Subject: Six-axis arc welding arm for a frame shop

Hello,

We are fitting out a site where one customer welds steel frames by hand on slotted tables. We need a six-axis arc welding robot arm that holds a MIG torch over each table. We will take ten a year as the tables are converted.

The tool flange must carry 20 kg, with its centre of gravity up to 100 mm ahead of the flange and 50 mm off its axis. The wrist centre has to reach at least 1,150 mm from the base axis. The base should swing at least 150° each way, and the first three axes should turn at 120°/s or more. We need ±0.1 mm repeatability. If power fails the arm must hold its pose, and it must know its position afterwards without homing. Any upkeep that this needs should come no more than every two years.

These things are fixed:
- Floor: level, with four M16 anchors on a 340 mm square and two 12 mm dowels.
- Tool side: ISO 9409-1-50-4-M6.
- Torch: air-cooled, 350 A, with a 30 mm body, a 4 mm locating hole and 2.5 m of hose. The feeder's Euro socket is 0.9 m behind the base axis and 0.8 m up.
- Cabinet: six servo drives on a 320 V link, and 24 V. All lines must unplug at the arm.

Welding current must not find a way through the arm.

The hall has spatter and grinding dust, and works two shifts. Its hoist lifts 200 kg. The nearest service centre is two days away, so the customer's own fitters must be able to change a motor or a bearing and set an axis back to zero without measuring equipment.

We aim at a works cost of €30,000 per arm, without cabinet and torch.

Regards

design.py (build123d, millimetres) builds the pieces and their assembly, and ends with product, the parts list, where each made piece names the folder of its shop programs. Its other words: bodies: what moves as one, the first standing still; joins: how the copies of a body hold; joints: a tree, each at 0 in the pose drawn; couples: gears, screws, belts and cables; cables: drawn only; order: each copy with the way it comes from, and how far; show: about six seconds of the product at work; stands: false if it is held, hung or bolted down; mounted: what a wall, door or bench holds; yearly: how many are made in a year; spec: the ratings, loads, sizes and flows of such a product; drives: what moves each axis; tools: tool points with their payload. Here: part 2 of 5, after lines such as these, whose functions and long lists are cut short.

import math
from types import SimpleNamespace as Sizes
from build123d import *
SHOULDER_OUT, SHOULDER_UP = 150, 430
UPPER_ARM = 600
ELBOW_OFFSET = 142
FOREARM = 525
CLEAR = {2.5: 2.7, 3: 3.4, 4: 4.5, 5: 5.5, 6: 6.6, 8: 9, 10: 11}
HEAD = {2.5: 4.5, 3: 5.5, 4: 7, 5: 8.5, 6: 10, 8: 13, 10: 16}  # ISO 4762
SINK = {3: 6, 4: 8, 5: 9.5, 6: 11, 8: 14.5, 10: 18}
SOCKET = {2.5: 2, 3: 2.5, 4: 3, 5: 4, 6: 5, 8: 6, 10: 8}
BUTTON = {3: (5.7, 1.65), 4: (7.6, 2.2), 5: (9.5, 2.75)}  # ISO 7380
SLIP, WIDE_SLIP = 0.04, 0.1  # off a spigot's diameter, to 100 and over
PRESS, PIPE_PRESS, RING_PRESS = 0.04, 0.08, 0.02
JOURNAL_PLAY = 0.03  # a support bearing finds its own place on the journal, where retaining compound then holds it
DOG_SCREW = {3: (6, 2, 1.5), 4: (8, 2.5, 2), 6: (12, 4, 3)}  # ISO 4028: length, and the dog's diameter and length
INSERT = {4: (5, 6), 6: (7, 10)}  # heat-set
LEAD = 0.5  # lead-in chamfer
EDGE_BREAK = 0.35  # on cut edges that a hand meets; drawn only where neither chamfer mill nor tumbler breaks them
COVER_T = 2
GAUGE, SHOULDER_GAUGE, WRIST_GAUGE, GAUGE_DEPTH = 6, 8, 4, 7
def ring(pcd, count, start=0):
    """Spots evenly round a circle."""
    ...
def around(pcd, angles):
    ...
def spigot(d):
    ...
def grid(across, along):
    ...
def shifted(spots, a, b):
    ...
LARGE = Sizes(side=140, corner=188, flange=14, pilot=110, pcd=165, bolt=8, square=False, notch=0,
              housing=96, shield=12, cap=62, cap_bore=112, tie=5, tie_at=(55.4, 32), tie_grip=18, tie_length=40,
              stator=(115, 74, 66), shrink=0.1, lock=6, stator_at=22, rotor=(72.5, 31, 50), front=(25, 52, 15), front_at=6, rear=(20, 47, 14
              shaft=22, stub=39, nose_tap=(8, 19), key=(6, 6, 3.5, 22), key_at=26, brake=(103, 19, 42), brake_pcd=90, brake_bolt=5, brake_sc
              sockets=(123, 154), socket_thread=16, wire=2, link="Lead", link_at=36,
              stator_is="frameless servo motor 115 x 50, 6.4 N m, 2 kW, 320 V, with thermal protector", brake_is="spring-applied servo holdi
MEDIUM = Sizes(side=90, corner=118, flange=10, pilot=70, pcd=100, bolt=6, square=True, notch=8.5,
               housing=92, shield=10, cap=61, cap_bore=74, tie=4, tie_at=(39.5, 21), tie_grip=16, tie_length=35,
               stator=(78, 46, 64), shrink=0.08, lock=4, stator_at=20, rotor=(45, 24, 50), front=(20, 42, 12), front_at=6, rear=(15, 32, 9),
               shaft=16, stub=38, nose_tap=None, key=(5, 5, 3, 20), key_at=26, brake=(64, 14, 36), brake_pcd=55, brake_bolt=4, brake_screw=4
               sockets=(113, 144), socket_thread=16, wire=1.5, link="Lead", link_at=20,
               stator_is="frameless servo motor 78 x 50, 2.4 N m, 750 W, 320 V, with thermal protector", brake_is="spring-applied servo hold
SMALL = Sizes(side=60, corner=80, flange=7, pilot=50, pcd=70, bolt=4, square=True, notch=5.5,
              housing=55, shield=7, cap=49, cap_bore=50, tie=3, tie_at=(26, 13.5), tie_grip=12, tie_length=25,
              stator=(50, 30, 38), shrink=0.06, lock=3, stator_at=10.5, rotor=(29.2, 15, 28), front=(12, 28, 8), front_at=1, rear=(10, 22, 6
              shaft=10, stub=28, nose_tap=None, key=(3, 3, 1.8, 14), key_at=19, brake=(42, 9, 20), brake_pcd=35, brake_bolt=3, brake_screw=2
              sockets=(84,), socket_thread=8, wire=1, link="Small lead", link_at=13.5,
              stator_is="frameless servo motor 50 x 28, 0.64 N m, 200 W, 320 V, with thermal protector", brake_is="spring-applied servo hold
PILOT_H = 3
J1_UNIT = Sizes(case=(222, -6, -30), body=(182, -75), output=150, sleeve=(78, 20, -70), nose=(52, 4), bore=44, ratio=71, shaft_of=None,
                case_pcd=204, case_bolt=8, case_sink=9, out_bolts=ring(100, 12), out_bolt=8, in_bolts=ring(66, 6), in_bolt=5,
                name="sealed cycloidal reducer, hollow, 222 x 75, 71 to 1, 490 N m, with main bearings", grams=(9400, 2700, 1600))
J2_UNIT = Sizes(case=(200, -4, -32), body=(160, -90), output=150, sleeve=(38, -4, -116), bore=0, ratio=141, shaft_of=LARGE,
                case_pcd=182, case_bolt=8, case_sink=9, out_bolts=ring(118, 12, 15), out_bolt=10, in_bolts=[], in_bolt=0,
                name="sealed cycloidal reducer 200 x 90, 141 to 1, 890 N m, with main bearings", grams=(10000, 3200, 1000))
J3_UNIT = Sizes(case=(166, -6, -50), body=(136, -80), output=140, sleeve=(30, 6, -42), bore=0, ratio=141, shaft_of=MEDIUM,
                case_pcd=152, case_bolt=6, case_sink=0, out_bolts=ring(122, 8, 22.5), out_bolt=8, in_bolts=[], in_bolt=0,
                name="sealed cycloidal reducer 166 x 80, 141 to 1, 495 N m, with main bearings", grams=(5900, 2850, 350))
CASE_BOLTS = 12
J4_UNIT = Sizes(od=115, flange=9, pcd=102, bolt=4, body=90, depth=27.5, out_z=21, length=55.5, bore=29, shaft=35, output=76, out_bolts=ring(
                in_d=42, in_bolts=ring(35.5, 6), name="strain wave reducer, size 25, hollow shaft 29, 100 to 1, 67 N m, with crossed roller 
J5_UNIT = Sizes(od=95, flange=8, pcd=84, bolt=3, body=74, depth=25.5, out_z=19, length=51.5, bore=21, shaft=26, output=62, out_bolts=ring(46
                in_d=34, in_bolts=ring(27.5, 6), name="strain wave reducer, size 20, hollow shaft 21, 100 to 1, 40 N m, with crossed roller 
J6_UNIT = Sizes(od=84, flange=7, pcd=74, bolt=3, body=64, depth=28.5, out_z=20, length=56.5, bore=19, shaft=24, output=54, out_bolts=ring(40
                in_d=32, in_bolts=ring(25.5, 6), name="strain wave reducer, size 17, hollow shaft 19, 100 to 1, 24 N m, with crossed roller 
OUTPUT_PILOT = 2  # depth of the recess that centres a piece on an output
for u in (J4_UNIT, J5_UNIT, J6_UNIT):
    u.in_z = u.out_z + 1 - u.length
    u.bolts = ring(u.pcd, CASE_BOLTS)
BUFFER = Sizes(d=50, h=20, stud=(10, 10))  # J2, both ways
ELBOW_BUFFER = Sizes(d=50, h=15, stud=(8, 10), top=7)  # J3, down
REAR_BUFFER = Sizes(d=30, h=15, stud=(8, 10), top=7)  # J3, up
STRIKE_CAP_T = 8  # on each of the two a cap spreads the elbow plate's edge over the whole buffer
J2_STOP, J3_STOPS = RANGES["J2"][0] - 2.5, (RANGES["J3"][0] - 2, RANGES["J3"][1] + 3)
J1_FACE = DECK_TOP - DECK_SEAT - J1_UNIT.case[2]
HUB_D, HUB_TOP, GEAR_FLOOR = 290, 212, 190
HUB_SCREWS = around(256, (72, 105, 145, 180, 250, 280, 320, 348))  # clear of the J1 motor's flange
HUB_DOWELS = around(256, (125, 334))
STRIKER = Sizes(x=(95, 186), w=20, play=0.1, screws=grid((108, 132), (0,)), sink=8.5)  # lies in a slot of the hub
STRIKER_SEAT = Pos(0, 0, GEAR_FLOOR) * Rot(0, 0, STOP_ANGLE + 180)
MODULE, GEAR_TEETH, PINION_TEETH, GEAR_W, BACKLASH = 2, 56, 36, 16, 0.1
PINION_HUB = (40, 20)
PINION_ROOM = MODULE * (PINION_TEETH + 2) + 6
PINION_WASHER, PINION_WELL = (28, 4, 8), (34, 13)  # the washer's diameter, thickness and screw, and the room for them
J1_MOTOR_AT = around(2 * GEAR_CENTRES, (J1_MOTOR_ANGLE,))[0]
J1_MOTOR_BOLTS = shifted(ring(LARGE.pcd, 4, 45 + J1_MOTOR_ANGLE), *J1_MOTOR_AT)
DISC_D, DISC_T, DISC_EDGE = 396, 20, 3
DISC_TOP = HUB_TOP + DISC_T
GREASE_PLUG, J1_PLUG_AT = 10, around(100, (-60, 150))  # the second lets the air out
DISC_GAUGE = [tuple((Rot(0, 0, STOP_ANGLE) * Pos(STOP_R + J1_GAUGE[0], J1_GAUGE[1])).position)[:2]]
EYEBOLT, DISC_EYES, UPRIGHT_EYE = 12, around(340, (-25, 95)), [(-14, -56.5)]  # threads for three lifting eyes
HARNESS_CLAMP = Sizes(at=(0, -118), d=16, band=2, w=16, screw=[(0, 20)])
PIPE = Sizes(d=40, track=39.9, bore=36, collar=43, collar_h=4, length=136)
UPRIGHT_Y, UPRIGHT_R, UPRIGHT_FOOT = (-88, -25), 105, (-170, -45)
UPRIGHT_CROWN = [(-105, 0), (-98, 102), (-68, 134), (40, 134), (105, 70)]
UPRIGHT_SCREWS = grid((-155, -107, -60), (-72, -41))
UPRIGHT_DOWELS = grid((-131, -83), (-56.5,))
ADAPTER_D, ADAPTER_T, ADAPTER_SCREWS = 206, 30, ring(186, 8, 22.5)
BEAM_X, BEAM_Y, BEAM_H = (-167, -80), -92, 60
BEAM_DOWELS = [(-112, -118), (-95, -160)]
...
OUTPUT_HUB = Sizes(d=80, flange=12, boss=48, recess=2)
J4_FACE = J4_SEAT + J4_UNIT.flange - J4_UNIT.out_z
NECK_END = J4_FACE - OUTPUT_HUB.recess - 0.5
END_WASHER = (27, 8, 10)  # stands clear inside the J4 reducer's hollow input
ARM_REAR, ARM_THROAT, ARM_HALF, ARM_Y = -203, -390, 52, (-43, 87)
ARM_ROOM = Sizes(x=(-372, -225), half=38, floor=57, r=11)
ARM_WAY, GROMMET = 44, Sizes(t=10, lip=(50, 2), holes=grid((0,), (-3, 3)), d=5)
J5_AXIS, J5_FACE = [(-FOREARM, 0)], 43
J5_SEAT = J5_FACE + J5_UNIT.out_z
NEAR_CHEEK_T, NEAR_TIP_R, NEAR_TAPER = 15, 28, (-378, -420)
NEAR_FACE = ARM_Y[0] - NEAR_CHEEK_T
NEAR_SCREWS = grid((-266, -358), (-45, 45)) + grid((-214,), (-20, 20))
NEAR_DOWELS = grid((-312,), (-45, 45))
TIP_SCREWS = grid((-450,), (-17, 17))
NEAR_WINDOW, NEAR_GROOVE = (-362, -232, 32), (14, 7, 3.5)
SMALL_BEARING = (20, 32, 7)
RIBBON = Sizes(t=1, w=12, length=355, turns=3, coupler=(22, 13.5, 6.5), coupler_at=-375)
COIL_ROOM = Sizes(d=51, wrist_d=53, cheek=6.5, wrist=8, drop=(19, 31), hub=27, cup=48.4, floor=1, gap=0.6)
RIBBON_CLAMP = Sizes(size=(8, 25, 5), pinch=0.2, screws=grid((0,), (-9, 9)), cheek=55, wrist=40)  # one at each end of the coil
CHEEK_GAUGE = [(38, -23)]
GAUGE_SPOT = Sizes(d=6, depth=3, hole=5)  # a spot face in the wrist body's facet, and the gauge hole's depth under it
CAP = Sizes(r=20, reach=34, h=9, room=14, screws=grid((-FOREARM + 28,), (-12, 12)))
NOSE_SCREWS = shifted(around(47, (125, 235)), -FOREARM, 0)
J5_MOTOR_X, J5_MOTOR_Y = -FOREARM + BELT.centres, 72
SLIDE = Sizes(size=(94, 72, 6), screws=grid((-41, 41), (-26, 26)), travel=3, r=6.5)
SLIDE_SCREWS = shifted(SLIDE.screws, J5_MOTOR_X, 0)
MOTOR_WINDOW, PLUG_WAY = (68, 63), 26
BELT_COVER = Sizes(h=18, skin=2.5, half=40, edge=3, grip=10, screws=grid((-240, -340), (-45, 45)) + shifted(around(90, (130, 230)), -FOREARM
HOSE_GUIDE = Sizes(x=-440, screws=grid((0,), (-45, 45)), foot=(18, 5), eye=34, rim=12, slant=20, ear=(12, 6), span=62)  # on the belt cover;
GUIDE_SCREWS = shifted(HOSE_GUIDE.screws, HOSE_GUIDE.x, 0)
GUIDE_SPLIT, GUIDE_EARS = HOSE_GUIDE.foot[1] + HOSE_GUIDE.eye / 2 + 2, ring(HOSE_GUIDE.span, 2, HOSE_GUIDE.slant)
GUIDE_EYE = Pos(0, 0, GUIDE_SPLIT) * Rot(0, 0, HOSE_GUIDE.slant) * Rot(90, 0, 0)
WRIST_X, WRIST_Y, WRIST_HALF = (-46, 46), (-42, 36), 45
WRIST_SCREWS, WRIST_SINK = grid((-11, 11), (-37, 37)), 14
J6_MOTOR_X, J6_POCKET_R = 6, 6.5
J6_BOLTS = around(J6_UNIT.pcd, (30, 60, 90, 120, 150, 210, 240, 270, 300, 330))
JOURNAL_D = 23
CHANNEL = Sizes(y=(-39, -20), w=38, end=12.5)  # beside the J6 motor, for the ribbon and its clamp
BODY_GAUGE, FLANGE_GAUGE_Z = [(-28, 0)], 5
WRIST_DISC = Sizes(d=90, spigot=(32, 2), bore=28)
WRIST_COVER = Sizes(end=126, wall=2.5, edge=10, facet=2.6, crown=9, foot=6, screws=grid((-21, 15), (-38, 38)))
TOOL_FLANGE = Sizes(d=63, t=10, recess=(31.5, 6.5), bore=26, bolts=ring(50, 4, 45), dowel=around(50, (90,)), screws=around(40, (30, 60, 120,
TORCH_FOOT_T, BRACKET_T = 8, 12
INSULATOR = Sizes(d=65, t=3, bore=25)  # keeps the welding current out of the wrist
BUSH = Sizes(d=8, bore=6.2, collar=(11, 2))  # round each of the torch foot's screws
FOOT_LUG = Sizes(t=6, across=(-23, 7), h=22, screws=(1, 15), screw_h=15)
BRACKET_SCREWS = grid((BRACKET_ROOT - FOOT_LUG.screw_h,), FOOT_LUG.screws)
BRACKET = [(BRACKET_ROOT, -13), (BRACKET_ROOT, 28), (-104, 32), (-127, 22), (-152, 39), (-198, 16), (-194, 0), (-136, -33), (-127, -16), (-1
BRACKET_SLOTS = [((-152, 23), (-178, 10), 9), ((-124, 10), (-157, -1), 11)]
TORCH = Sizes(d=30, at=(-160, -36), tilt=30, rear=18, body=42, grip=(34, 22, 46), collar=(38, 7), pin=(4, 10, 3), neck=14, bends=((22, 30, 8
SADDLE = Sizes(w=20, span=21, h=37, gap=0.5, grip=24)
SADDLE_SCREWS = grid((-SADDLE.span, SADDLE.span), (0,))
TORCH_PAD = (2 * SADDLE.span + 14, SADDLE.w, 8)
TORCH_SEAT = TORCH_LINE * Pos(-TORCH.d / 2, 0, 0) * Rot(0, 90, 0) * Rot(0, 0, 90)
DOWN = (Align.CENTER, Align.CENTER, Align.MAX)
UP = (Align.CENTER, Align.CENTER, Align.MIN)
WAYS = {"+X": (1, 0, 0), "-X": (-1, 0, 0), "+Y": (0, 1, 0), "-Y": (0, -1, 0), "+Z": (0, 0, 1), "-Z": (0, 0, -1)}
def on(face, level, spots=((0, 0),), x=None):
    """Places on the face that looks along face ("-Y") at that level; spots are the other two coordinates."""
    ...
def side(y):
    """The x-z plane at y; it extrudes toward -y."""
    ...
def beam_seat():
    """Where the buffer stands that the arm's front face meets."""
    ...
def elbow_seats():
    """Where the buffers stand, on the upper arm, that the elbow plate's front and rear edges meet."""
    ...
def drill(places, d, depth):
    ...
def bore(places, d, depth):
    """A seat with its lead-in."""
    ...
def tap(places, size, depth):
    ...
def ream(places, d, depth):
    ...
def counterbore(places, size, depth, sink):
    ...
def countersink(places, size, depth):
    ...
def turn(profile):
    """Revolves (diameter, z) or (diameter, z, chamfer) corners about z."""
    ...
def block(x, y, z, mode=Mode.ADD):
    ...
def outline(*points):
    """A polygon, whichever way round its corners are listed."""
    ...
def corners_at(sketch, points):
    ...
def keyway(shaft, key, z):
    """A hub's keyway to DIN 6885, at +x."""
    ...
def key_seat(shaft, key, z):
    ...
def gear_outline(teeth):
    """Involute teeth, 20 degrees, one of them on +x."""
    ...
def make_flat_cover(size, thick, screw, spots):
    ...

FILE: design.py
# ================================================================ turret
def make_turret_hub():
    under = J1_FACE - 3
    with BuildPart() as hub:
        with Locations((0, 0, under)):
            Cylinder(HUB_D / 2, HUB_TOP - under, align=UP)
        bore(on("-Z", under), J1_UNIT.output, J1_FACE - under)
        with BuildSketch(Plane.XY.offset(GEAR_FLOOR)):
            Circle(MODULE * (GEAR_TEETH + 2) / 2 + 3)
            with Locations(J1_MOTOR_AT):
                Circle(PINION_ROOM / 2)
        extrude(amount=HUB_TOP - GEAR_FLOOR, mode=Mode.SUBTRACT)
        drill(on("+Z", GEAR_FLOOR, [J1_MOTOR_AT]), *PINION_WELL)
        with BuildSketch(Plane(STRIKER_SEAT)):
            with Locations((sum(STRIKER.x) / 2, 0)):
                SlotCenterToCenter(STRIKER.x[1] - STRIKER.x[0], STRIKER.w)
        extrude(amount=HUB_TOP - GEAR_FLOOR, mode=Mode.SUBTRACT)
        tap([STRIKER_SEAT * place for place in on("+Z", 0, STRIKER.screws)], 8, 13)
        drill(on("+Z", GEAR_FLOOR), J1_UNIT.sleeve[0] + 4, GEAR_FLOOR - under)
        counterbore(on("+Z", GEAR_FLOOR, J1_UNIT.out_bolts), J1_UNIT.out_bolt, GEAR_FLOOR - under, 8.5)
        tap(on("+Z", HUB_TOP, HUB_SCREWS), 10, 20)
        ream(on("+Z", HUB_TOP, HUB_DOWELS), 10, 14)
    return hub.part


def make_striker():
    """Meets J1's stop pin; the hub's slot takes the blow, and the screws only keep it there."""
    s = STRIKER
    half, height = (s.w - s.play) / 2, HUB_TOP - GEAR_FLOOR - 2 * s.play
    with BuildPart() as bar:
        block(s.x, (-half, half), (0, height))
        counterbore(on("+Z", height, s.screws), 8, height, height - (HUB_TOP - GEAR_FLOOR - s.sink))
    return bar.part


def make_centre_gear():
    with BuildPart() as gear:
        extrude(gear_outline(GEAR_TEETH), amount=GEAR_W)
        bore(on("+Z", GEAR_W), J1_UNIT.nose[0], GEAR_W)
        counterbore(on("+Z", GEAR_W, J1_UNIT.in_bolts), J1_UNIT.in_bolt, GEAR_W, 5.5)
    return gear.part


def make_pinion():
    """Warmed to 170 C and drawn on to the shaft's shoulder by a stud in the nose thread, so that the motor's bearings take no force."""
    hole = LARGE.shaft - SLIP / 2 - PRESS
    with BuildPart() as pinion:
        extrude(gear_outline(PINION_TEETH), amount=GEAR_W)
        turn([(0, 0), (PINION_HUB[0], 0), (PINION_HUB[0], -PINION_HUB[1], 1), (0, -PINION_HUB[1])])
        bore(on("-Z", -PINION_HUB[1]), hole, GEAR_W + PINION_HUB[1])
        keyway(LARGE.shaft, LARGE.key, (-PINION_HUB[1], GEAR_W))
    return pinion.part


def make_turret_disc():
    with BuildPart() as disc:
        Cylinder(DISC_D / 2, DISC_T, align=UP)
        chamfer(disc.edges().group_by(Axis.Z)[-1], DISC_EDGE)
        bore(on("+Z", DISC_T), PIPE.d, DISC_T)
        bore(on("+Z", DISC_T, [J1_MOTOR_AT]), LARGE.pilot, PILOT_H + 1)
        drill(on("+Z", DISC_T, [J1_MOTOR_AT]), PINION_ROOM, DISC_T)
        drill(on("+Z", DISC_T, J1_MOTOR_BOLTS), LARGE.bolt, DISC_T)
        drill(on("+Z", DISC_T, J1_PLUG_AT), GREASE_PLUG, DISC_T)
        counterbore(on("+Z", DISC_T, HUB_SCREWS), 10, DISC_T, 11)
        drill(on("+Z", DISC_T, HUB_DOWELS + UPRIGHT_DOWELS + BEAM_DOWELS + POST_DOWELS), 10, DISC_T)
        drill(on("+Z", DISC_T, DISC_GAUGE), GAUGE, DISC_T)
        drill(on("+Z", DISC_T, DISC_EYES), EYEBOLT, DISC_T)
        tap(on("+Z", DISC_T, shifted(HARNESS_CLAMP.screw, *HARNESS_CLAMP.at)), 6, 12)
        counterbore(on("-Z", 0, UPRIGHT_SCREWS + BEAM_SCREWS + POST_SCREWS), 10, DISC_T, 11)
    return disc.part


def make_cable_pipe():
    with BuildPart() as pipe:
        turn([(PIPE.bore, PIPE.collar_h, 1), (PIPE.collar, PIPE.collar_h, LEAD), (PIPE.collar, 0), (PIPE.d + PIPE_PRESS, 0), (PIPE.d + PIPE_PRESS, 2 - DISC_T), (PIPE.track, -DISC_T),
              (PIPE.track, -PIPE.length, 1), (PIPE.bore, -PIPE.length, LEAD)])
    return pipe.part


def make_upright():
    foot, (front, rear) = DISC_TOP - SHOULDER_UP, (x + SHOULDER_OUT for x in UPRIGHT_FOOT)
    near, far = UPRIGHT_Y
    with BuildPart() as upright:
        with BuildSketch(side(far)) as shape:
            Circle(UPRIGHT_R)
            outline(*UPRIGHT_CROWN, (rear, foot), (front, foot), (front, 0))
            fillet([v for v in shape.vertices() if abs(v.X - front) < 0.01 and foot + 1 < v.Y < 0], 30)
            fillet(corners_at(shape, UPRIGHT_CROWN[1:]), 12)
        extrude(amount=far - near)
        bore(on("-Y", near), J2_UNIT.body[0], far - near)
        tap(on("-Y", near, ring(J2_UNIT.case_pcd, CASE_BOLTS)), J2_UNIT.case_bolt, 20)
        tap(on("+Y", far, ADAPTER_SCREWS), 8, 18)
        tap(on("-Z", foot, shifted(UPRIGHT_SCREWS, SHOULDER_OUT, 0)), 10, 24)
        ream(on("-Z", foot, shifted(UPRIGHT_DOWELS, SHOULDER_OUT, 0)), 10, 14)
        tap(on("+Z", UPRIGHT_CROWN[2][1], UPRIGHT_EYE), EYEBOLT, 24)
        drill(on("-Y", near, J2_GAUGE), SHOULDER_GAUGE, far - near)
    return upright.part


def make_shoulder_adapter():
    with BuildPart() as adapter:
        turn([(LARGE.pilot, ADAPTER_T, LEAD), (ADAPTER_D, ADAPTER_T, 1.5), (ADAPTER_D, 0), (spigot(J2_UNIT.body[0]), 0), (spigot(J2_UNIT.body[0]), -4, LEAD), (LARGE.pilot, -4)])
        counterbore(on("+Z", ADAPTER_T, ADAPTER_SCREWS), 8, ADAPTER_T, 9)
        tap(on("+Z", ADAPTER_T, LARGE.bolts), LARGE.bolt, 19)
    return adapter.part


def make_cheek_beam():
    with BuildPart() as beam:
        block(BEAM_X, (CHEEK_Y[1], BEAM_Y), (DISC_TOP, DISC_TOP + BEAM_H))
        split(bisect_by=Plane(beam_seat()), keep=Keep.BOTTOM)
        tap(on("-Z", DISC_TOP, BEAM_SCREWS), 10, 24)
        ream(on("-Z", DISC_TOP, BEAM_DOWELS), 10, 14)
        tap(on("-Y", CHEEK_Y[1], BEAM_END_SCREWS), 10, 20)
        tap([beam_seat()], BUFFER.stud[0], BUFFER.stud[1] + 3)
    return beam.part


def make_cheek_post():
    with BuildPart() as post:
        with BuildSketch(Plane.XY.offset(DISC_TOP)):
            outline(*POST)
        extrude(amount=POST_TOP - DISC_TOP)
        tap(on("-Z", DISC_TOP, POST_SCREWS), 10, 24)
        ream(on("-Z", DISC_TOP, POST_DOWELS), 10, 14)
        tap(on("-Y", CHEEK_Y[1], POST_SIDE_SCREW), 10, 20)
        tap(on("+Z", POST_TOP, POST_BUFFER), BUFFER.stud[0], BUFFER.stud[1] + 3)
    return post.part


def make_shoulder_cheek():
    near, far = CHEEK_Y
    with BuildPart() as cheek:
        with BuildSketch(side(far)) as shape:
            Circle(CHEEK_R)
            outline(*CHEEK_WING)
            fillet(corners_at(shape, CHEEK_WING[3:8]), 12)
        extrude(amount=far - near)
        bore(on("-Y", near) + on("+Y", far), TRUNNION.d, far - near)
        tap(on("-Y", near, RING_SCREWS), 5, 13)
        counterbore(on("-Y", near, CHEEK_SCREWS), 10, far - near, 11)
    return cheek.part


def ring_pin():
    """Where the dowel stands that keeps the trunnion from turning."""
    return [tuple(Vector(*spot).rotate(Axis.Z, TRUNNION.turn))[:2] for spot in TRUNNION.pin]


def make_cheek_ring():
    pilot = spigot(TRUNNION.bore)
    with BuildPart() as cover:
        turn([(RING_BORE, RING_T, 1), (2 * CHEEK_R, RING_T, 1.5), (2 * CHEEK_R, 0), (pilot, 0), (pilot, -RING_PILOT, LEAD), (RING_BORE, -RING_PILOT, LEAD)])
        drill(on("+Z", RING_T, RING_SCREWS), CLEAR[5], RING_T)
        drill(on("+Z", RING_T, HOOD.screws + ring_pin()), 4, RING_T)
    return cover.part


def make_cable_hood():
    h = HOOD
    with BuildPart() as hood:
        Cylinder(h.r, h.depth, align=UP)
        fillet(hood.edges().group_by(Axis.Z)[-1], h.round)
        with BuildSketch(side(0)):
            with Locations((0, h.nipple_at)):
                Circle(h.nipple / 2)
        extrude(amount=h.drop)
        with BuildSketch():
            for spot in h.screws:
                SlotCenterPoint((spot[0] / 2, spot[1] / 2), spot, h.ear)
        extrude(amount=h.wall)
        with BuildSketch(Plane.XZ) as room:
            Rectangle(h.r - h.wall, h.depth - h.wall, align=Align.MIN)
            fillet(corners_at(room, [(h.r - h.wall, h.depth - h.wall)]), h.round - h.wall)
        revolve(axis=Axis.Z, mode=Mode.SUBTRACT)
        drill(on("-Y", -h.drop, [(0, h.nipple_at)]), h.hole, h.drop)
        drill(on("+Z", h.wall, h.screws), CLEAR[4], h.wall)
    return hood.part


# ================================================================ upper arm
def make_arm_tube():
    """Hot-finished box section. Its welds to the heads are ground smooth at their toes and ends."""
    near, far = TUBE_Y
    with BuildPart() as tube:
        with BuildSketch(Plane.XY.offset(TUBE_END)):
            with Locations((0, (near + far) / 2)):
                RectangleRounded(TUBE_W, far - near, TUBE_R)
                RectangleRounded(TUBE_W - 2 * TUBE_WALL, far - near - 2 * TUBE_WALL, TUBE_R - TUBE_WALL, mode=Mode.SUBTRACT)
        extrude(amount=UPPER_ARM - 2 * TUBE_END)
        drill(on("+Y", far, [(0, 0), (0, UPPER_ARM)]), HEAD_D + 2 * SADDLE_GAP, far - near)
        with BuildSketch(side(near + TUBE_WALL)):
            with Locations((0, SLOT_Z)):
                SlotOverall(*SLOT)
        extrude(amount=TUBE_WALL, mode=Mode.SUBTRACT)
        with BuildSketch(side(far)):
            with Locations(BREAKOUT.at):
                RectangleRounded(BREAKOUT.w + 1, BREAKOUT.h + 1, 8.5)
            with Locations(HAND_HOLE.at):
                RectangleRounded(*HAND_HOLE.size, HAND_HOLE.r)
        extrude(amount=TUBE_WALL, mode=Mode.SUBTRACT)
        drill(on("-Y", near, shifted(LINER_SCREWS, 0, UPPER_ARM)), CLEAR[6], TUBE_WALL)
        drill(on("+Y", far, J2_GAUGE), SHOULDER_GAUGE, TUBE_WALL)
        drill(on("+Y", far, shifted(BREAKOUT.screws, *BREAKOUT.at) + shifted(HAND_HOLE.screws, *HAND_HOLE.at) + ARM_EARTH), 5, TUBE_WALL)
    return tube.part


def make_arm_cover():
    return make_flat_cover(HAND_HOLE.cover[:2], HAND_HOLE.cover[2], 5, HAND_HOLE.screws)


def make_head_blend():
    """A wedge, welded in and dressed flush."""
    r, front = HEAD_D / 2, -TUBE_W / 2
    start = Vector(front, BLEND.start - UPPER_ARM)
    slant = math.asin(r / start.length) - math.atan(start.X / start.Y)
    way, across = Vector(-math.sin(slant), math.cos(slant)), Vector(math.cos(slant), math.sin(slant))
    toe = start + way * (BLEND.edge / math.sin(slant))
    tip = start + way * (math.sqrt(start.length ** 2 - r ** 2) - math.sqrt(2 * r * BLEND.edge))
    with BuildPart() as blend:
        with BuildSketch():
            outline(*[(p.X, p.Y) for p in (toe, tip, tip + across * ((front - tip.X) / across.X))], (front, toe.Y))
            Circle(r, mode=Mode.SUBTRACT)
        extrude(amount=HEAD_W)
    return blend.part


def lower_notch(play):
    """The cables' way from the lower head into the tube."""
    width, depth, radius = LOWER_NOTCH
    with BuildSketch(side(HEAD_D)) as notch:
        with Locations((0, HEAD_W)):
            RectangleRounded(width - 2 * play, 2 * (depth - play), radius)
    return notch.sketch


def make_lower_head():
    lid = DRUM_LID
    with BuildPart() as head:
        turn([(J2_UNIT.output, -HEAD_RIM, LEAD), (HEAD_D - 8, -HEAD_RIM, LEAD), (HEAD_D - 8, 0), (HEAD_D, 0), (HEAD_D, HEAD_W, 1.5), (lid.d, HEAD_W), (lid.d, lid.z), (LOWER_BORE, lid.z),
              (LOWER_BORE, LOWER_FLOOR), (LOWER_HOLE, LOWER_FLOOR), (LOWER_HOLE, LOWER_RELIEF[1]), LOWER_RELIEF, (LOWER_RELIEF[0], 0), (J2_UNIT.output, 0)])
        drill(on("+Z", LOWER_FLOOR, LOWER_FIXING), CLEAR[6], LOWER_FLOOR)
        drill(on("+Z", LOWER_FLOOR, J2_UNIT.out_bolts), CLEAR[10], LOWER_FLOOR)
        tap(on("+Z", lid.z, lid.screws), 4, 10)
        ream(on("+Z", lid.z, lid.dowels), 4, lid.t + 1)
        extrude(lower_notch(0), amount=HEAD_D, mode=Mode.SUBTRACT)
    return head.part


def make_upper_head():
    floor = HEAD_W - UPPER_RECESS[1]
    with BuildPart() as head:
        turn([(0, UPPER_ROOM[1]), UPPER_ROOM, (UPPER_ROOM[0], UPPER_BORE_DEPTH), (J3_UNIT.body[0], UPPER_BORE_DEPTH), (J3_UNIT.body[0], 0, LEAD), (UPPER_RECESS[0], 0),
              (UPPER_RECESS[0], -HEAD_RIM, LEAD), (HEAD_D, -HEAD_RIM, LEAD), (HEAD_D, HEAD_W, 1.5), (UPPER_RECESS[0], HEAD_W, LEAD), (UPPER_RECESS[0], floor), (0, floor)])
        counterbore(on("+Z", floor, ring(J3_UNIT.case_pcd, CASE_BOLTS)), 6, floor, UPPER_SINK)
        with Locations(Rot(0, 0, UPPER_NOTCH) * Pos(HEAD_D / 2, 0, floor)):
            Box(HEAD_D / 4, UPPER_NOTCH_W, UPPER_RECESS[1], align=UP, mode=Mode.SUBTRACT)
        drill(on("+Z", floor, UPPER_PLUG_AT), 6, floor)
    return head.part


def make_trunnion():
    """Its window, at +x, is open to the end, so the cables are laid in."""
    t, (width, beside) = TRUNNION, TRUNNION.window
    journal, end = BIG_BEARING[0] - JOURNAL_PLAY, TUBE_Y[1] - CHEEK_Y[0] - LEAD
    with BuildPart() as trunnion:
        turn([(t.bore, SPOOL.z, LEAD), (journal, SPOOL.z, 1), (journal, DRUM_LID.top), (spigot(t.d), DRUM_LID.top), (spigot(t.d), end, LEAD), (t.bore, end, LEAD)])
        with BuildSketch(Plane.YZ):
            with Locations((beside, SPOOL.z)):
                SlotCenterToCenter(2 * (DRUM_LID.z - SPOOL.z), width, rotation=90)
        extrude(amount=t.d, mode=Mode.SUBTRACT)
        ream(on("+Z", end, t.pin), 4, 6)
    return trunnion.part


def make_drum_lid():
    lid, (journal, outside, width) = DRUM_LID, BIG_BEARING
    face, seat = lid.z + lid.t, lid.top - width
    with BuildPart() as cover:
        turn([(journal + 2, lid.z, LEAD), (spigot(lid.d), lid.z, LEAD), (spigot(lid.d), face, LEAD), (lid.boss, face), (lid.boss, lid.top, 1), (outside - RING_PRESS, lid.top, LEAD),
              (outside - RING_PRESS, seat), (outside - 5, seat), (outside - 5, seat - 1), (journal + 2, seat - 1)])
        drill(on("+Z", face, lid.screws), CLEAR[4], lid.t)
        drill(on("+Z", face, lid.dowels), 4, lid.t)
    return cover.part


def spool_slot(way):
    with BuildSketch() as slot:
        with BuildLine(mode=Mode.PRIVATE) as middle:
            CenterArc(*way)
        SlotArc(middle.wire(), SPOOL.slot)
    return slot.sketch


def make_spool_hub():
    """Its key lines the trunnion's window; the cables are potted in its slot."""
    s, (width, beside) = SPOOL, TRUNNION.window
    with BuildPart() as hub:
        with BuildSketch(Plane.XY.offset(s.z)):
            with Locations((0, beside)):
                Rectangle(BIG_BEARING[0] / 2 + 1, width - 2 * s.play, align=(Align.MIN, Align.CENTER))
            Circle(TRUNNION.bore / 2, mode=Mode.SUBTRACT)
        extrude(amount=DRUM_LID.z - LEAD - s.z)
        turn([(BIG_BEARING[0] + s.play, s.z), (s.hub, s.z), (s.hub, DRUM_LID.z - LEAD), (BIG_BEARING[0] + s.play, DRUM_LID.z - LEAD, LEAD)])
        extrude(spool_slot(s.way_in), amount=HEAD_W, dir=WAYS["+Z"], mode=Mode.SUBTRACT)
    return hub.part


def make_spool_drum():
    """Covers the output screws, and lines the lower head's bore and notch; the cables are potted in its slot."""
    s, outside = SPOOL, LOWER_BORE - 2 * SPOOL.play
    with BuildPart() as drum:
        extrude(lower_notch(s.play), amount=HEAD_D)
        Cylinder(HEAD_D / 2, DRUM_LID.z - s.play, align=UP, mode=Mode.INTERSECT)
        drill(on("+Z", HEAD_W), s.drum, HEAD_W)
        turn([(s.drum, LOWER_FLOOR), (outside, LOWER_FLOOR, LEAD), (outside, DRUM_LID.z - s.play), (s.drum, DRUM_LID.z - s.play), (s.drum, s.floor[1]), (LOWER_HOLE, s.floor[1]),
              (LOWER_HOLE, s.floor[0]), (s.drum, s.floor[0])])
        extrude(Pos(0, 0, s.floor[1]) * spool_slot(s.way_out), amount=HEAD_W, dir=WAYS["+Z"], mode=Mode.SUBTRACT)
        block((-s.slot / 2, s.slot / 2), (s.way_out[0][1], HEAD_D), (s.floor[1], HEAD_W), Mode.SUBTRACT)
    return drum.part


def conduit_way():
    """The bore that pinches the conduit, and its bell mouth."""
    r, (mouth, start, end) = (CONDUIT.d - CONDUIT.pinch) / 2, CONDUIT.mouth
    with Locations(CONDUIT_LINE * Pos(0, 0, start)):
        Cylinder(r, HEAD_D / 2, align=DOWN, mode=Mode.SUBTRACT)
        Cone(r, mouth / 2, end - start, align=UP, mode=Mode.SUBTRACT)
    with Locations(CONDUIT_LINE * Pos(0, 0, end)):
        Cylinder(mouth / 2, CONDUIT.d, align=UP, mode=Mode.SUBTRACT)


def make_rim_guard():
    """Covers the upper head's rim, which the conduit crosses; it stands clear of the tube and its weld."""
    t, (wall, drop), saddle = LINER.t, LINER.skirt, HEAD_D + 2 * SADDLE_GAP
    outside = HEAD_D - 2 * LINER.play
    with BuildPart() as guard:
        turn([(UPPER_RECESS[0], HEAD_W), (outside, HEAD_W), (outside, HEAD_W + t, 1), (UPPER_RECESS[0], HEAD_W + t, 1)])
        with BuildSketch(Plane.XZ) as skirt:
            inner, outer = saddle / 2, saddle / 2 + wall
            outline((inner - t, HEAD_W), (inner, HEAD_W), (inner, HEAD_W - drop), (outer, HEAD_W - drop), (outer, HEAD_W + t), (inner - t, HEAD_W + t))
            fillet(corners_at(skirt, [(outer, HEAD_W + t)]), t)
        revolve(axis=Axis.Z, revolution_arc=180)
        conduit_way()
    return guard.part


def make_slit_liner():
    """A lip over the slit and the tube's edge, and a tongue that is one jaw of the conduit's clamp."""
    t, saddle, deep = LINER.t, HEAD_D + 2 * SADDLE_GAP, TUBE_Y[1] - TUBE_Y[0]
    foot = HEAD_W + t + LINER.play
    with BuildPart() as liner:
        block(LINER.x, (LINER.foot, 0), (CONDUIT.at[2], deep - TUBE_WALL))
        drill(on("+Z", deep), saddle - t, deep)
        turn([(saddle - 2 * t, foot), (saddle, foot), (saddle, deep), (saddle - 2 * t, deep, 1)])
        with BuildSketch(side(-TUBE_END)):
            RectangleRounded(TUBE_W, deep, TUBE_R, align=(Align.CENTER, Align.MIN))
        extrude(amount=HEAD_D, mode=Mode.INTERSECT)
        conduit_way()
        drill(on("+Z", deep, LINER_SCREWS), CLEAR[6], deep)
    return liner.part


def make_conduit_clamp():
    """The other jaw; it also shuts the head's notch from below."""
    face = CONDUIT.at[2]
    with BuildPart() as clamp:
        block(LINER.x, (LINER.foot, 0), (face - LINER.clamp, face))
        drill(on("+Z", face), HEAD_D + 4 * SADDLE_GAP, face)
        conduit_way()
        drill(on("+Z", face, LINER_SCREWS), INSERT[6][0], face)
    return clamp.part


def make_stop_lug():
    """Welded all round, 4 mm throat, in line with the tube's front wall; it carries J3's lower buffer."""
    with BuildPart() as lug:
        with BuildSketch(Plane.YZ.offset(-TUBE_W / 2)):
            outline(*LUG_SIDE)
        extrude(amount=ELBOW_BUFFER.d)
        with BuildSketch():
            SlotCenterPoint((LUG_BUFFER[0], TUBE_Y[1]), LUG_BUFFER, ELBOW_BUFFER.d)
        extrude(amount=UPPER_ARM, mode=Mode.INTERSECT)
        tap([elbow_seats()[0]], ELBOW_BUFFER.stud[0], ELBOW_BUFFER.stud[1] + 3)
        ream(on("+Y", LUG_END, LUG_GAUGE), GAUGE, GAUGE_DEPTH)
    return lug.part


def make_strike_cap(b):
    with BuildPart() as cap:
        Cylinder(b.d / 2, STRIKE_CAP_T, align=UP)
        drill(on("+Z", STRIKE_CAP_T), b.stud[0], STRIKE_CAP_T)
    return cap.part

def make_rear_lug():
    """Welded to the tube's rear face; it carries J3's upper buffer."""
    seat, (bottom, top) = elbow_seats()[1], REAR_LUG.z
    with BuildPart() as lug:
        with BuildSketch(Plane.XY.offset(bottom)):
            outline(*REAR_LUG.plan)
        extrude(amount=top - bottom)
        split(bisect_by=Plane(seat), keep=Keep.BOTTOM)
        tap([seat], REAR_BUFFER.stud[0], REAR_BUFFER.stud[1] + 3)
    return lug.part


# ================================================================ elbow
def make_elbow_plate():
    """The foot of its front edge is slanted to lie flat on the strike cap."""
    near, far = PLATE_Y
    slant = 90 + J3_STOPS[0]
    heel = around(2 * PLATE_R, (180 + slant,))[0]
    knee = (BLOCK_X[0], heel[1] + (heel[0] - BLOCK_X[0]) / math.tan(math.radians(slant)))
    with BuildPart() as plate:
        with BuildSketch(side(far)) as shape:
            Circle(PLATE_R)
            outline(knee, heel, (BLOCK_X[1], 0), (BLOCK_X[1], PLATE_TOP), (BLOCK_X[0], PLATE_TOP))
            fillet([v for v in shape.vertices() if abs(v.X - BLOCK_X[1]) < 0.01 and v.Y < PLATE_R], 12)
        extrude(amount=far - near)
        bore(on("-Y", near), J3_UNIT.output, OUTPUT_PILOT)
        bore(on("-Y", near + OUTPUT_PILOT) + on("+Y", far), MEDIUM.pilot, far - near)
        counterbore(on("+Y", far, J3_UNIT.out_bolts), 8, far - near, 8.5)
        drill(on("+Y", far, MEDIUM.bolts), MEDIUM.bolt, far - near)
        counterbore(on("-Y", near, PLATE_SCREWS), 10, far - near, 11)
        drill(on("-Y", near, PLATE_DOWELS), 8, far - near)
        drill(on("-Y", near, [FITTING_AT]), FITTING_THREAD, far - near)
        ream(on("+Y", far, PLATE_GAUGE), GAUGE, GAUGE_DEPTH)
    return plate.part


def make_elbow_block():
    half, axis = BLOCK_W / 2, [(0, ELBOW_OFFSET)]
    roof = [(half, BLOCK_BOTTOM), (half, PLATE_TOP), *ROOF]
    with BuildPart() as housing:
        with BuildSketch(Plane.YZ.offset(BLOCK_X[0])) as shape:
            outline(*roof, *[(-y, z) for y, z in roof[::-1]])
            fillet(corners_at(shape, grid((-ROOF[0][0], ROOF[0][0]), (PLATE_TOP,))), 12)
        extrude(amount=BLOCK_X[1] - BLOCK_X[0])
        block((BLOCK_X[0], ROOF_STEP.x), (-half, half), (ROOF[1][1] - ROOF_STEP.h, ROOF[1][1]), Mode.SUBTRACT)
        block((ROOF_DROP.x, BLOCK_X[1]), (-half, half), (ROOF[1][1] - ROOF_DROP.h, ROOF[1][1]), Mode.SUBTRACT)
        tap(on("+Z", ROOF[1][1] - ROOF_STEP.h, ROOF_SCREW), 5, 11)
        with BuildSketch(Plane.YZ.offset(BLOCK_X[0])):
            with Locations(FRONT_GROOVE.at):
                SlotOverall(*FRONT_GROOVE.size, rotation=90)
        extrude(amount=FRONT_GROOVE.depth, mode=Mode.SUBTRACT)
        with Locations(*on("+X", BLOCK_X[1], axis)):
            Cylinder(COLLAR_D / 2, COLLAR_L, align=UP)
        rear, front = on("+X", J4_SEAT, axis), on("-X", BLOCK_X[0], axis)
        bore(rear, J4_UNIT.body, 10)
        drill(rear, *HUB_ROOM)
        drill(rear, CABLE_ROOM, J4_SEAT - BLOCK_X[0])
        bore(front, BIG_BEARING[1] - RING_PRESS, BIG_BEARING[2])
        tap(on("+X", J4_SEAT, shifted(J4_UNIT.bolts, *axis[0])), 4, 11)
        tap(on("-X", BLOCK_X[0], shifted(NECK_RING.screws, *axis[0])), 4, 8)
        tap(on("-Y", -half, PLATE_SCREWS), 10, 16.5)
        ream(on("-Y", -half, PLATE_DOWELS), 8, 10)
        drill(on("-Y", -half, [FITTING_AT]), CABLE_PORT, half)
        with BuildSketch(side(half)):
            with Locations(CABLE_WINDOW.at):
                RectangleRounded(*CABLE_WINDOW.size, CABLE_WINDOW.r)
        extrude(amount=half, mode=Mode.SUBTRACT)
        tap(on("+Y", half, shifted(CABLE_WINDOW.screws, *CABLE_WINDOW.at)), 4, 9)
        drill(on("+Y", half, [(J4_GAUGE_X, ELBOW_OFFSET)]), WRIST_GAUGE, half)
    return housing.part


def make_elbow_cover():
    return make_flat_cover(CABLE_WINDOW.cover, COVER_T, 4, CABLE_WINDOW.screws)


def make_neck_ring():
    r = NECK_RING
    with BuildPart() as cover:
        turn([(r.seal[1], r.t, LEAD), (r.d, r.t, 1), (r.d, 0), (BIG_BEARING[1] - 5, 0), (BIG_BEARING[1] - 5, r.t - r.seal[2]), (r.seal[1], r.t - r.seal[2])])
        counterbore(on("+Z", r.t, r.screws), 4, r.t, 4.5)
    return cover.part


def make_j4_adapter():
    u, length = J4_UNIT, J4_ADAPTER_L
    with BuildPart() as adapter:
        turn([(u.body, 0, LEAD), (J4_ADAPTER_D, 0, LEAD), (J4_ADAPTER_D, -length, 1.5), (MEDIUM.pilot, -length, LEAD), (MEDIUM.pilot, -u.depth - 1), (u.body, -u.depth - 1)])
        counterbore(on("-Z", -length, u.bolts), 4, length, length - J4_ADAPTER_GRIP)
        tap(on("-Z", -length, MEDIUM.bolts), MEDIUM.bolt, 13)
    return adapter.part


def taper_d(along):
    """The hub's 1 : 10 bore, so far from the neck shaft's end."""
    return NECK.end[0] + NECK.taper * along


def make_output_hub():
    """z runs forward from the J4 reducer's output face. The end screw draws the neck shaft's taper in with 25 kN."""
    h, u, start = OUTPUT_HUB, J4_UNIT, J4_FACE - NECK_END
    top = start + NECK.end[1]
    with BuildPart() as hub:
        turn([(u.output, -OUTPUT_PILOT), (h.d, -OUTPUT_PILOT, LEAD), (h.d, h.flange, LEAD), (h.boss, h.flange), (h.boss, top, LEAD), (taper_d(NECK.end[1]), top, LEAD), (taper_d(0), start), (taper_d(0), h.recess),
              (u.shaft + 3, h.recess), (u.shaft + 3, 0), (u.output, 0)])
        keyway(NECK_KEY_D, NECK_KEY, (0, top))
        drill(on("+Z", h.flange, u.out_bolts), CLEAR[4], h.flange)
        drill(on("+X", h.d / 2, [(0, J4_FACE - J4_GAUGE_X)]), WRIST_GAUGE, 5)
    return hub.part


def make_neck_shaft():
    """z is the J4 line, rearward."""
    n, seat, journal = NECK, BLOCK_X[0] + BIG_BEARING[2], BIG_BEARING[0] - JOURNAL_PLAY
    back, step, nose = ARM_REAR + n.flange[2], BLOCK_X[0] - NECK_RING.t - 1, ARM_REAR - n.pilot[1]
    cone = n.end[1] + 2
    with BuildPart() as shaft:
        turn([(n.bore, nose, LEAD), (n.pilot[0] - SLIP, nose, LEAD), (n.pilot[0] - SLIP, ARM_REAR), (n.d, ARM_REAR), (n.d, step, 1), (journal, step), (journal, seat + 1, 1),
              (n.waist, seat + 1), (n.waist, NECK_END - cone), (taper_d(cone) + PRESS, NECK_END - cone), (taper_d(0) + PRESS, NECK_END, LEAD), (0, NECK_END),
              (0, n.way_end), (n.way, n.way_end), (n.way, step - 12), (n.bore, step - 12)])
        with BuildSketch(Plane.XY.offset(ARM_REAR)):
            Rectangle(*n.flange[:2])
            Circle(n.corner / 2, mode=Mode.INTERSECT)
            Circle(n.d / 2 - 1, mode=Mode.SUBTRACT)
        extrude(amount=n.flange[2])
        drill(on("+Z", back, n.screws), CLEAR[8], n.flange[2])
        drill(on("+Z", back, NECK_DOWEL), 6, n.flange[2])
        tap(on("+Z", NECK_END), END_WASHER[2], 24)
        key_seat(NECK_KEY_D, NECK_KEY, NECK_END - n.end[1] / 2)
        with BuildSketch(Plane.YZ):
            with Locations((0, n.slot_at)):
                SlotOverall(n.slot[1], n.slot[0], rotation=90)
        extrude(amount=n.waist, mode=Mode.SUBTRACT)
    return shaft.part


# ================================================================ forearm
def forearm_outline(y):
    with BuildSketch(side(y)) as shape:
        outline((ARM_REAR, -ARM_HALF), (ARM_REAR, ARM_HALF), (-FOREARM, ARM_HALF), (-FOREARM, -ARM_HALF))
        with Locations((-FOREARM, 0)):
            Circle(ARM_HALF)
    return shape.sketch


def near_outline(y):
    edge = [(ARM_REAR, ARM_HALF), (NEAR_TAPER[0], ARM_HALF), (NEAR_TAPER[1], NEAR_TIP_R), (-FOREARM, NEAR_TIP_R)]
    points = edge + [(x, -z) for x, z in edge[::-1]]
    with BuildSketch(side(y)) as shape:
        outline(*points)
        with Locations((-FOREARM, 0)):
            Circle(NEAR_TIP_R)
        fillet(corners_at(shape, points[1:3] + points[5:7]), 24)
    return shape.sketch


def make_forearm():
    near, far = ARM_Y
    room = ARM_ROOM
    with BuildPart() as arm:
        extrude(forearm_outline(far), amount=far - near)
        block((-2 * FOREARM, ARM_THROAT), (near, J5_SEAT), (-ARM_HALF, ARM_HALF), Mode.SUBTRACT)
        chamfer(arm.edges().filter_by(Axis.Y).filter_by_position(Axis.X, ARM_THROAT - 1, ARM_THROAT + 1), EDGE_BREAK)
        with BuildSketch(side(room.floor)):
            with Locations((sum(room.x) / 2, 0)):
                RectangleRounded(room.x[1] - room.x[0], 2 * room.half, room.r)
        extrude(amount=room.floor - near, mode=Mode.SUBTRACT)
        with BuildSketch(side(far)):
            with Locations((J5_MOTOR_X, 0)):
                RectangleRounded(SLIDE.size[0] + 2 * SLIDE.travel, SLIDE.size[1] + 1, SLIDE.r)
        extrude(amount=far - J5_MOTOR_Y, mode=Mode.SUBTRACT)
        with BuildSketch(side(J5_MOTOR_Y)):
            with Locations((J5_MOTOR_X, 0)):
                RectangleRounded(*MOTOR_WINDOW, SLIDE.r)
            with Locations((J5_MOTOR_X + SLIDE.size[0] / 2 - 2, 0)):  # way for the motor's plug
                RectangleRounded(SLIDE.size[0] / 2, PLUG_WAY, SLIDE.r, align=(Align.MAX, Align.CENTER))
        extrude(amount=J5_MOTOR_Y - room.floor, mode=Mode.SUBTRACT)
        bore(on("-Y", J5_SEAT, J5_AXIS), J5_UNIT.body, far - J5_SEAT)
        tap(on("-Y", J5_SEAT, shifted(J5_UNIT.bolts, *J5_AXIS[0])), 3, 9)
        tap(on("-Y", near, NEAR_SCREWS), 5, 11)
        ream(on("-Y", near, NEAR_DOWELS), 5, 9)
        tap(on("+Y", J5_MOTOR_Y, SLIDE_SCREWS), 4, 10)
        tap(on("+Y", far, BELT_COVER.screws + GUIDE_SCREWS), 4, 9)
        bore(on("+X", ARM_REAR), NECK.pilot[0], NECK.pilot[1] + 0.5)
        drill(on("+X", ARM_REAR), ARM_WAY, ARM_REAR - room.x[1] + 1)
        tap(on("+X", ARM_REAR, NECK.screws), 8, 17)
        ream(on("+X", ARM_REAR, NECK_DOWEL), 6, 7)
    return arm.part


def make_near_cheek():
    inner, (width, depth, radius) = ARM_Y[0], NEAR_GROOVE
    start, clamp = COIL_ROOM.drop[0] - FOREARM, (RIBBON_CLAMP.cheek - FOREARM, 0)
    with BuildPart() as cheek:
        extrude(near_outline(inner), amount=NEAR_CHEEK_T)
        with BuildSketch(side(inner)):
            with Locations((sum(NEAR_WINDOW[:2]) / 2, 0)):
                RectangleRounded(NEAR_WINDOW[1] - NEAR_WINDOW[0], 2 * NEAR_WINDOW[2], ARM_ROOM.r)
        extrude(amount=NEAR_CHEEK_T, mode=Mode.SUBTRACT)
        with BuildSketch(side(NEAR_FACE + depth)):
            with Locations((start, 0)):
                RectangleRounded(NEAR_WINDOW[0] + width - start, width, radius, align=(Align.MIN, Align.CENTER))
            with Locations(clamp):
                RectangleRounded(RIBBON_CLAMP.size[0] + 2, RIBBON_CLAMP.size[1] + 2, radius)
        extrude(amount=depth, mode=Mode.SUBTRACT)
        with BuildSketch(side(inner)):
            with Locations((start, 0)):
                RectangleRounded(COIL_ROOM.drop[1] - COIL_ROOM.drop[0], width, radius, align=(Align.MIN, Align.CENTER))
        extrude(amount=NEAR_CHEEK_T, mode=Mode.SUBTRACT)
        drill(on("+Y", inner, J5_AXIS), COIL_ROOM.d, COIL_ROOM.cheek)
        countersink(on("+Y", inner, shifted(RIBBON_CLAMP.screws, *clamp)), 3, NEAR_CHEEK_T)
        bore(on("-Y", NEAR_FACE, J5_AXIS), SMALL_BEARING[1] - RING_PRESS, SMALL_BEARING[2])
        drill(on("+Y", inner, J5_AXIS), SMALL_BEARING[1] - 3, NEAR_CHEEK_T)
        drill(on("+Y", inner, shifted(CHEEK_GAUGE, *J5_AXIS[0])), WRIST_GAUGE, NEAR_CHEEK_T)
        drill(on("+Y", inner, NEAR_SCREWS), CLEAR[5], NEAR_CHEEK_T)
        drill(on("+Y", inner, NEAR_DOWELS), 5, NEAR_CHEEK_T)
        tap(on("-Y", NEAR_FACE, TIP_SCREWS), 4, 8)
        drill(on("-Y", NEAR_FACE, CAP.screws), 3, NEAR_CHEEK_T)
        tap(on("-Y", NEAR_FACE, NOSE_SCREWS), 3, 5)
    return cheek.part


def make_coil_cup():
    """The ribbon's outer end is folded square and leaves by the notch in its floor."""
    c, half = COIL_ROOM, RIBBON.w / 2 + 0.5
    outside, height = c.d - SPOOL.play, c.cheek + WRIST_Y[0] - ARM_Y[0] + c.wrist - c.floor - c.gap
    with BuildPart() as cup:
        turn([(c.hub + 1, 0), (outside, 0, 0.3), (outside, height), (c.cup, height, 0.3), (c.cup, c.floor), (c.hub + 1, c.floor)])
        block((c.cup / 2 - 3 * RIBBON.t, c.d), (-half, half), (0, 3 * c.floor), Mode.SUBTRACT)
    return cup.part


def make_coil_hub():
    """The ribbon's inner end is folded square and leaves by the notch in its flange."""
    c, half, hole = COIL_ROOM, RIBBON.w / 2 + 0.5, JOURNAL_D + SPOOL.play
    height = c.floor + RIBBON.w + 1.5
    with BuildPart() as hub:
        turn([(hole, 0, 0.3), (c.d, 0), (c.d, c.floor), (c.hub, c.floor), (c.hub, height, 0.3), (hole, height)])
        block((c.hub / 2 - LEAD, c.d), (-half, half), (0, c.floor), Mode.SUBTRACT)
    return hub.part


def make_ribbon_clamp():
    """Its groove is shallower than the ribbon is thick."""
    (length, width, thick), half = RIBBON_CLAMP.size, RIBBON.w / 2 + 0.25
    with BuildPart() as bar:
        with BuildSketch():
            RectangleRounded(length, width, 2)
        extrude(amount=thick)
        block((-length, length), (-half, half), (0, RIBBON.t - RIBBON_CLAMP.pinch), Mode.SUBTRACT)
        drill(on("+Z", thick, RIBBON_CLAMP.screws), 3, thick)
    return bar.part


def cap_room(y):
    with BuildSketch(side(y)) as room:
        with Locations(*J5_AXIS):
            Circle(CAP.room)
    return room.sketch


def make_side_cover():
    with BuildPart() as cover:
        extrude(near_outline(NEAR_FACE), amount=COVER_T)
        extrude(cap_room(NEAR_FACE), amount=COVER_T, mode=Mode.SUBTRACT)
        for spots, size in ((NEAR_SCREWS, 5), (TIP_SCREWS, 4), (CAP.screws + NOSE_SCREWS, 3)):
            drill(on("+Y", NEAR_FACE, spots), CLEAR[size], COVER_T)
    return cover.part


def make_pivot_cap():
    base = NEAR_FACE - COVER_T
    with BuildPart() as cap:
        with BuildSketch(side(base)):
            with Locations((-FOREARM + CAP.reach / 2, 0)):
                SlotCenterToCenter(CAP.reach, 2 * CAP.r)
        extrude(amount=CAP.h)
        chamfer(cap.edges().group_by(Axis.Y)[0], 2)
        extrude(cap_room(base), amount=CAP.h - 2, mode=Mode.SUBTRACT)
        counterbore(on("-Y", base - CAP.h, CAP.screws), 3, CAP.h, 3.5)
    return cap.part


def make_belt_cover():
    c, base = BELT_COVER, ARM_Y[1]
    with BuildPart() as cover:
        extrude(forearm_outline(base + c.h), amount=c.h)
        chamfer(cover.edges().group_by(Axis.Y)[-1], c.edge)
        with BuildSketch(side(base + c.h - c.skin)):
            with Locations(((ARM_REAR - 12 - c.half - FOREARM) / 2, 0)):
                SlotCenterToCenter(FOREARM + ARM_REAR - 12 - c.half, 2 * c.half - 2)
        extrude(amount=c.h - c.skin, mode=Mode.SUBTRACT)
        counterbore(on("+Y", base + c.h, c.screws), 4, c.h, c.h - c.grip)
        drill(on("+Y", base + c.h, GUIDE_SCREWS), CLEAR[4], c.h)
    return cover.part


def make_hose_guide():
    """Keeps the torch hose outside the wrist's fork; the hose is laid in, and slides and swivels under the cap."""
    g, (width, thick) = HOSE_GUIDE, HOSE_GUIDE.foot
    with BuildPart() as guide:
        with Locations(GUIDE_EYE):
            Torus((g.eye + g.rim) / 2, g.rim / 2)
        block((-g.span, g.span), (-g.span, g.span), (thick / 2, GUIDE_SPLIT), Mode.INTERSECT)
        with BuildSketch():
            RectangleRounded(width, 2 * ARM_HALF, 4)
            Circle(g.eye / 2 + g.rim / 2)
            SlotCenterToCenter(g.span, g.ear[0] + 2, rotation=g.slant)
        extrude(amount=thick)
        with Locations(*GUIDE_EARS):
            Cylinder(g.ear[0] / 2, GUIDE_SPLIT, align=UP)
        drill(on("+Z", GUIDE_SPLIT, GUIDE_EARS), INSERT[4][0], INSERT[4][1] + 2)
        drill(on("+Z", thick, g.screws), CLEAR[4], thick)
    return guide.part


def make_guide_cap():
    g = HOSE_GUIDE
    with BuildPart() as cap:
        with Locations(GUIDE_EYE):
            Torus((g.eye + g.rim) / 2, g.rim / 2)
        split(bisect_by=Plane.XY.offset(GUIDE_SPLIT))
        with Locations(*on("+Z", GUIDE_SPLIT, GUIDE_EARS)):
            Cylinder(g.ear[0] / 2, g.ear[1], align=UP)
        counterbore(on("+Z", GUIDE_SPLIT + g.eye, GUIDE_EARS), 4, g.eye, g.eye - g.ear[1])
    return cap.part


def make_motor_slide():
    """The J5 motor's plate, whose slots tension the belt."""
    length, width, thick = SLIDE.size
    with BuildPart() as plate:
        with BuildSketch():
            RectangleRounded(length, width, SLIDE.r)
            with Locations(*SLIDE.screws):
                SlotCenterToCenter(SLIDE.travel, CLEAR[4], mode=Mode.SUBTRACT)
        extrude(amount=thick)
        bore(on("-Z", 0), SMALL.pilot, thick)
        drill(on("-Z", 0, SMALL.bolts), SMALL.bolt, thick)
    return plate.part


# ================================================================ wrist and torch holder
def wrist_section(x, inset, edge):
    """The near side has two wide facets; edge is the far side's chamfer."""
    near, far, half, c = WRIST_Y[0] + inset, WRIST_Y[1] - inset, WRIST_HALF - inset, WRIST_COVER
    deep = c.edge - 0.3 * inset
    top = [(near, half - c.facet * deep), (near + deep, half), (far - edge, half)] + [(far, half - edge)] * (edge > 0)
    with BuildSketch(Plane.YZ.offset(x)) as section:
        outline(*top, *[(y, -z) for y, z in top[::-1]])
    return section.sketch


def make_wrist_body(facets=True):
    (front, rear), (near, far), u = WRIST_X, WRIST_Y, J6_UNIT
    with BuildPart() as body:
        block(WRIST_X, WRIST_Y, (-WRIST_HALF, WRIST_HALF))
        if facets:
            extrude(wrist_section(front, 0, 0), amount=rear - front, mode=Mode.INTERSECT)
        drill(on("-Y", near), COIL_ROOM.wrist_d, COIL_ROOM.wrist)
        root = near + COIL_ROOM.wrist
        with Locations(*on("-Y", root)):
            Cylinder(JOURNAL_D / 2, root - NEAR_FACE - SMALL_BEARING[2] - 0.4, align=UP)
            Cylinder((SMALL_BEARING[0] - JOURNAL_PLAY) / 2, root - NEAR_FACE, align=UP)
        chamfer(body.edges().group_by(Axis.Y)[0], LEAD)
        bore(on("-X", front), u.body, u.depth + 0.5)
        bore(on("-X", front + u.depth + 0.5), SMALL.pilot, rear - front)
        with BuildSketch(Plane.YZ.offset(rear)):
            RectangleRounded(SMALL.side + 1, SMALL.side + 1, J6_POCKET_R)
        extrude(amount=J6_MOTOR_X - rear, mode=Mode.SUBTRACT)
        with BuildSketch(Plane.YZ.offset(rear)):
            with Locations((sum(CHANNEL.y) / 2, 0)):
                RectangleRounded(CHANNEL.y[1] - CHANNEL.y[0], CHANNEL.w, J6_POCKET_R)
        extrude(amount=CHANNEL.end - rear, mode=Mode.SUBTRACT)
        countersink(on("-Y", near, shifted(RIBBON_CLAMP.screws, RIBBON_CLAMP.wrist, 0)), 3, CHANNEL.y[0] - near)
        drill(on("-Y", near, CHEEK_GAUGE), GAUGE_SPOT.d, GAUGE_SPOT.depth)
        ream(on("-Y", near + GAUGE_SPOT.depth, CHEEK_GAUGE), WRIST_GAUGE, GAUGE_SPOT.hole)
        drill(on("+Z", WRIST_HALF, BODY_GAUGE), WRIST_GAUGE, GAUGE_DEPTH)
        bore(on("+Y", far), WRIST_DISC.spigot[0], WRIST_DISC.spigot[1] + 0.3)
        counterbore(on("-Y", near, WRIST_SCREWS), 5, far - near, WRIST_SINK)
        tap(on("-X", front, J6_BOLTS), 3, 8)
        tap(on("+X", J6_MOTOR_X, SMALL.bolts), SMALL.bolt, 9)
        tap(on("+X", rear, WRIST_COVER.screws), 4, 12)
    return body.part


def make_wrist_disc():
    """z runs from the J5 reducer's output face to the wrist body."""
    d, u, thick = WRIST_DISC, J5_UNIT, J5_FACE - WRIST_Y[1]
    with BuildPart() as disc:
        turn([(u.output, -OUTPUT_PILOT), (d.d, -OUTPUT_PILOT, LEAD), (d.d, thick, LEAD), (d.spigot[0] - SLIP, thick), (d.spigot[0] - SLIP, thick + d.spigot[1], LEAD),
              (d.bore, thick + d.spigot[1]), (d.bore, 0), (u.output, 0)])
        counterbore(on("+Z", thick, u.out_bolts), 4, thick, 4.2)
        drill(on("+Z", thick, WRIST_SCREWS), 5, thick + OUTPUT_PILOT)
    return disc.part


def make_wrist_cover():
    c, start = WRIST_COVER, WRIST_X[1]
    with BuildPart() as cover:
        loft([wrist_section(start, 0, 1), wrist_section(start + 22, 0, c.edge), wrist_section(c.end - c.crown, 0, c.edge), wrist_section(c.end, 5, c.edge)], ruled=True)
        loft([wrist_section(start, c.wall, 1), wrist_section(start + 22, c.wall, c.edge - 1), wrist_section(c.end - c.crown - 1, c.wall, c.edge - 1),
              wrist_section(c.end - c.wall, 4 + c.wall, c.edge - 1)], ruled=True, mode=Mode.SUBTRACT)
        with Locations(*on("+X", start, c.screws)):
            Cylinder(SINK[4] / 2 + 2, c.end - start - c.crown + 1, align=UP)
        counterbore(on("+X", c.end, c.screws), 4, c.end - start, c.end - start - c.foot)
    return cover.part


def make_tool_flange():
    f, u = TOOL_FLANGE, J6_UNIT
    with BuildPart() as flange:
        turn([(u.output, -OUTPUT_PILOT), (f.d, -OUTPUT_PILOT, LEAD), (f.d, f.t, LEAD), (f.recess[0], f.t, 0.3), (f.recess[0], f.t - f.recess[1]), (f.bore, f.t - f.recess[1]), (f.bore, 0), (u.output, 0)])
        counterbore(on("+Z", f.t, f.screws), 3, f.t, 4)
        drill(on("+Z", f.t, f.bolts), 6, f.t + OUTPUT_PILOT)
        drill(on("+Z", f.t, f.dowel), 6, f.t + OUTPUT_PILOT)
        drill(on("-Y", -f.d / 2, [(0, FLANGE_GAUGE_Z)]), WRIST_GAUGE, 5)
    return flange.part


def make_insulating_flange():
    """Its pilot and holes are to ISO 9409-1-50-4-M6."""
    f, i = TOOL_FLANGE, INSULATOR
    with BuildPart() as flange:
        turn([(i.bore, -4), (spigot(f.recess[0]), -4, LEAD), (spigot(f.recess[0]), 0), (i.d, 0, EDGE_BREAK), (i.d, i.t, EDGE_BREAK), (i.bore, i.t, LEAD)])
        drill(on("+Z", i.t, f.bolts), BUSH.d, i.t)
        drill(on("+Z", i.t, f.dowel), 6, i.t)
    return flange.part


def make_torch_foot():
    f, lug = TOOL_FLANGE, FOOT_LUG
    with BuildPart() as foot:
        turn([(0, -4), (spigot(INSULATOR.bore), -4, LEAD), (spigot(INSULATOR.bore), 0), (f.d, 0, LEAD), (f.d, TORCH_FOOT_T, 1), (0, TORCH_FOOT_T)])
        block((BRACKET_T / 2, BRACKET_T / 2 + lug.t), lug.across, (TORCH_FOOT_T, TORCH_FOOT_T + lug.h))
        drill(on("+Z", TORCH_FOOT_T, f.bolts), BUSH.d, TORCH_FOOT_T)
        drill(on("+Z", TORCH_FOOT_T, f.dowel), 6, TORCH_FOOT_T)
        drill(on("-X", BRACKET_T / 2, [(-z, TORCH_FOOT_T + lug.screw_h) for z in lug.screws]), CLEAR[5], lug.t)
    return foot.part


def make_torch_bracket():
    with BuildPart() as bracket:
        with BuildSketch(side(BRACKET_T / 2)) as shape:
            outline(*BRACKET)
            fillet(corners_at(shape, BRACKET[2:]), 6.5)
            for a, b, width in BRACKET_SLOTS:
                SlotCenterPoint(((a[0] + b[0]) / 2, (a[1] + b[1]) / 2), b, width, mode=Mode.SUBTRACT)
        extrude(amount=BRACKET_T)
        with Locations(TORCH_SEAT):
            Box(*TORCH_PAD, align=DOWN)
            Box(4 * TORCH.d, 4 * TORCH.d, TORCH.d, align=UP, mode=Mode.SUBTRACT)
        drill(on("+Y", BRACKET_T / 2, BRACKET_SCREWS), 5, BRACKET_T)
        drill([TORCH_SEAT * place for place in on("+Z", 0, SADDLE_SCREWS)], 5, TORCH_PAD[2])
        drill([TORCH_SEAT], TORCH.pin[0], TORCH.pin[1] - TORCH.pin[2])
    return bracket.part


def make_saddle():
    """A clamp, drawn down on a 30 mm body by two screws; z = 0 is the face it is screwed to."""
    s = SADDLE
    with BuildPart() as saddle:
        with BuildSketch(side(s.w / 2)) as shape:
            outline((-s.span - 7, s.gap), (s.span + 7, s.gap), (s.span + 7, s.h), (-s.span - 7, s.h))
            fillet(shape.vertices().group_by(Axis.Y)[-1], 2)
            with Locations((0, TORCH.d / 2)):
                Circle(TORCH.d / 2, mode=Mode.SUBTRACT)
                Rectangle(TORCH.d, 2 * TORCH.d, align=(Align.CENTER, Align.MAX), mode=Mode.SUBTRACT)
        extrude(amount=s.w)
        counterbore(on("+Z", s.h, SADDLE_SCREWS), 5, s.h, s.h - s.grip)
    return saddle.part


# ================================================================ bought parts
def make_screw(size, length):
    with BuildPart() as screw:
        turn([(0, -length), (size, -length, 0.1 * size), (size, 0), (HEAD[size], 0), (HEAD[size], size, 0.08 * size), (0, size)])
        with BuildSketch(Plane.XY.offset(size)):
            RegularPolygon(SOCKET[size] / 2, 6, major_radius=False)
        extrude(amount=-0.55 * size, mode=Mode.SUBTRACT)
    return screw.part


def make_button_screw(size, length):
    d, h = BUTTON[size]
    with BuildPart() as screw:
        turn([(0, -length), (size, -length, 0.1 * size), (size, 0), (d, 0), (d, 0.15 * h), (0.8 * d, 0.6 * h), (0.45 * d, h), (0, h)])
        with BuildSketch(Plane.XY.offset(h)):
            RegularPolygon(0.3 * size, 6, major_radius=False)
        extrude(amount=-0.6 * h, mode=Mode.SUBTRACT)
    return screw.part


def make_set_screw(size, length):
    with BuildPart() as screw:
        turn([(0, -length), (size, -length, 0.18 * size), (size, 0, 0.1 * size), (0, 0)])
        with BuildSketch():
            RegularPolygon(size / 4, 6, major_radius=False)
        extrude(amount=-0.6 * size, mode=Mode.SUBTRACT)
    return screw.part


def make_dog_screw(size):
    """z = 0 is the dog's tip."""
    length, dog, reach = DOG_SCREW[size]
    with BuildPart() as screw:
        turn([(0, 0), (dog, 0), (dog, reach), (size, reach, 0.1 * size), (size, length, 0.1 * size), (0, length)])
        with BuildSketch(Plane.XY.offset(length)):
            RegularPolygon(size / 4, 6, major_radius=False)
        extrude(amount=-0.6 * size, mode=Mode.SUBTRACT)
    return screw.part
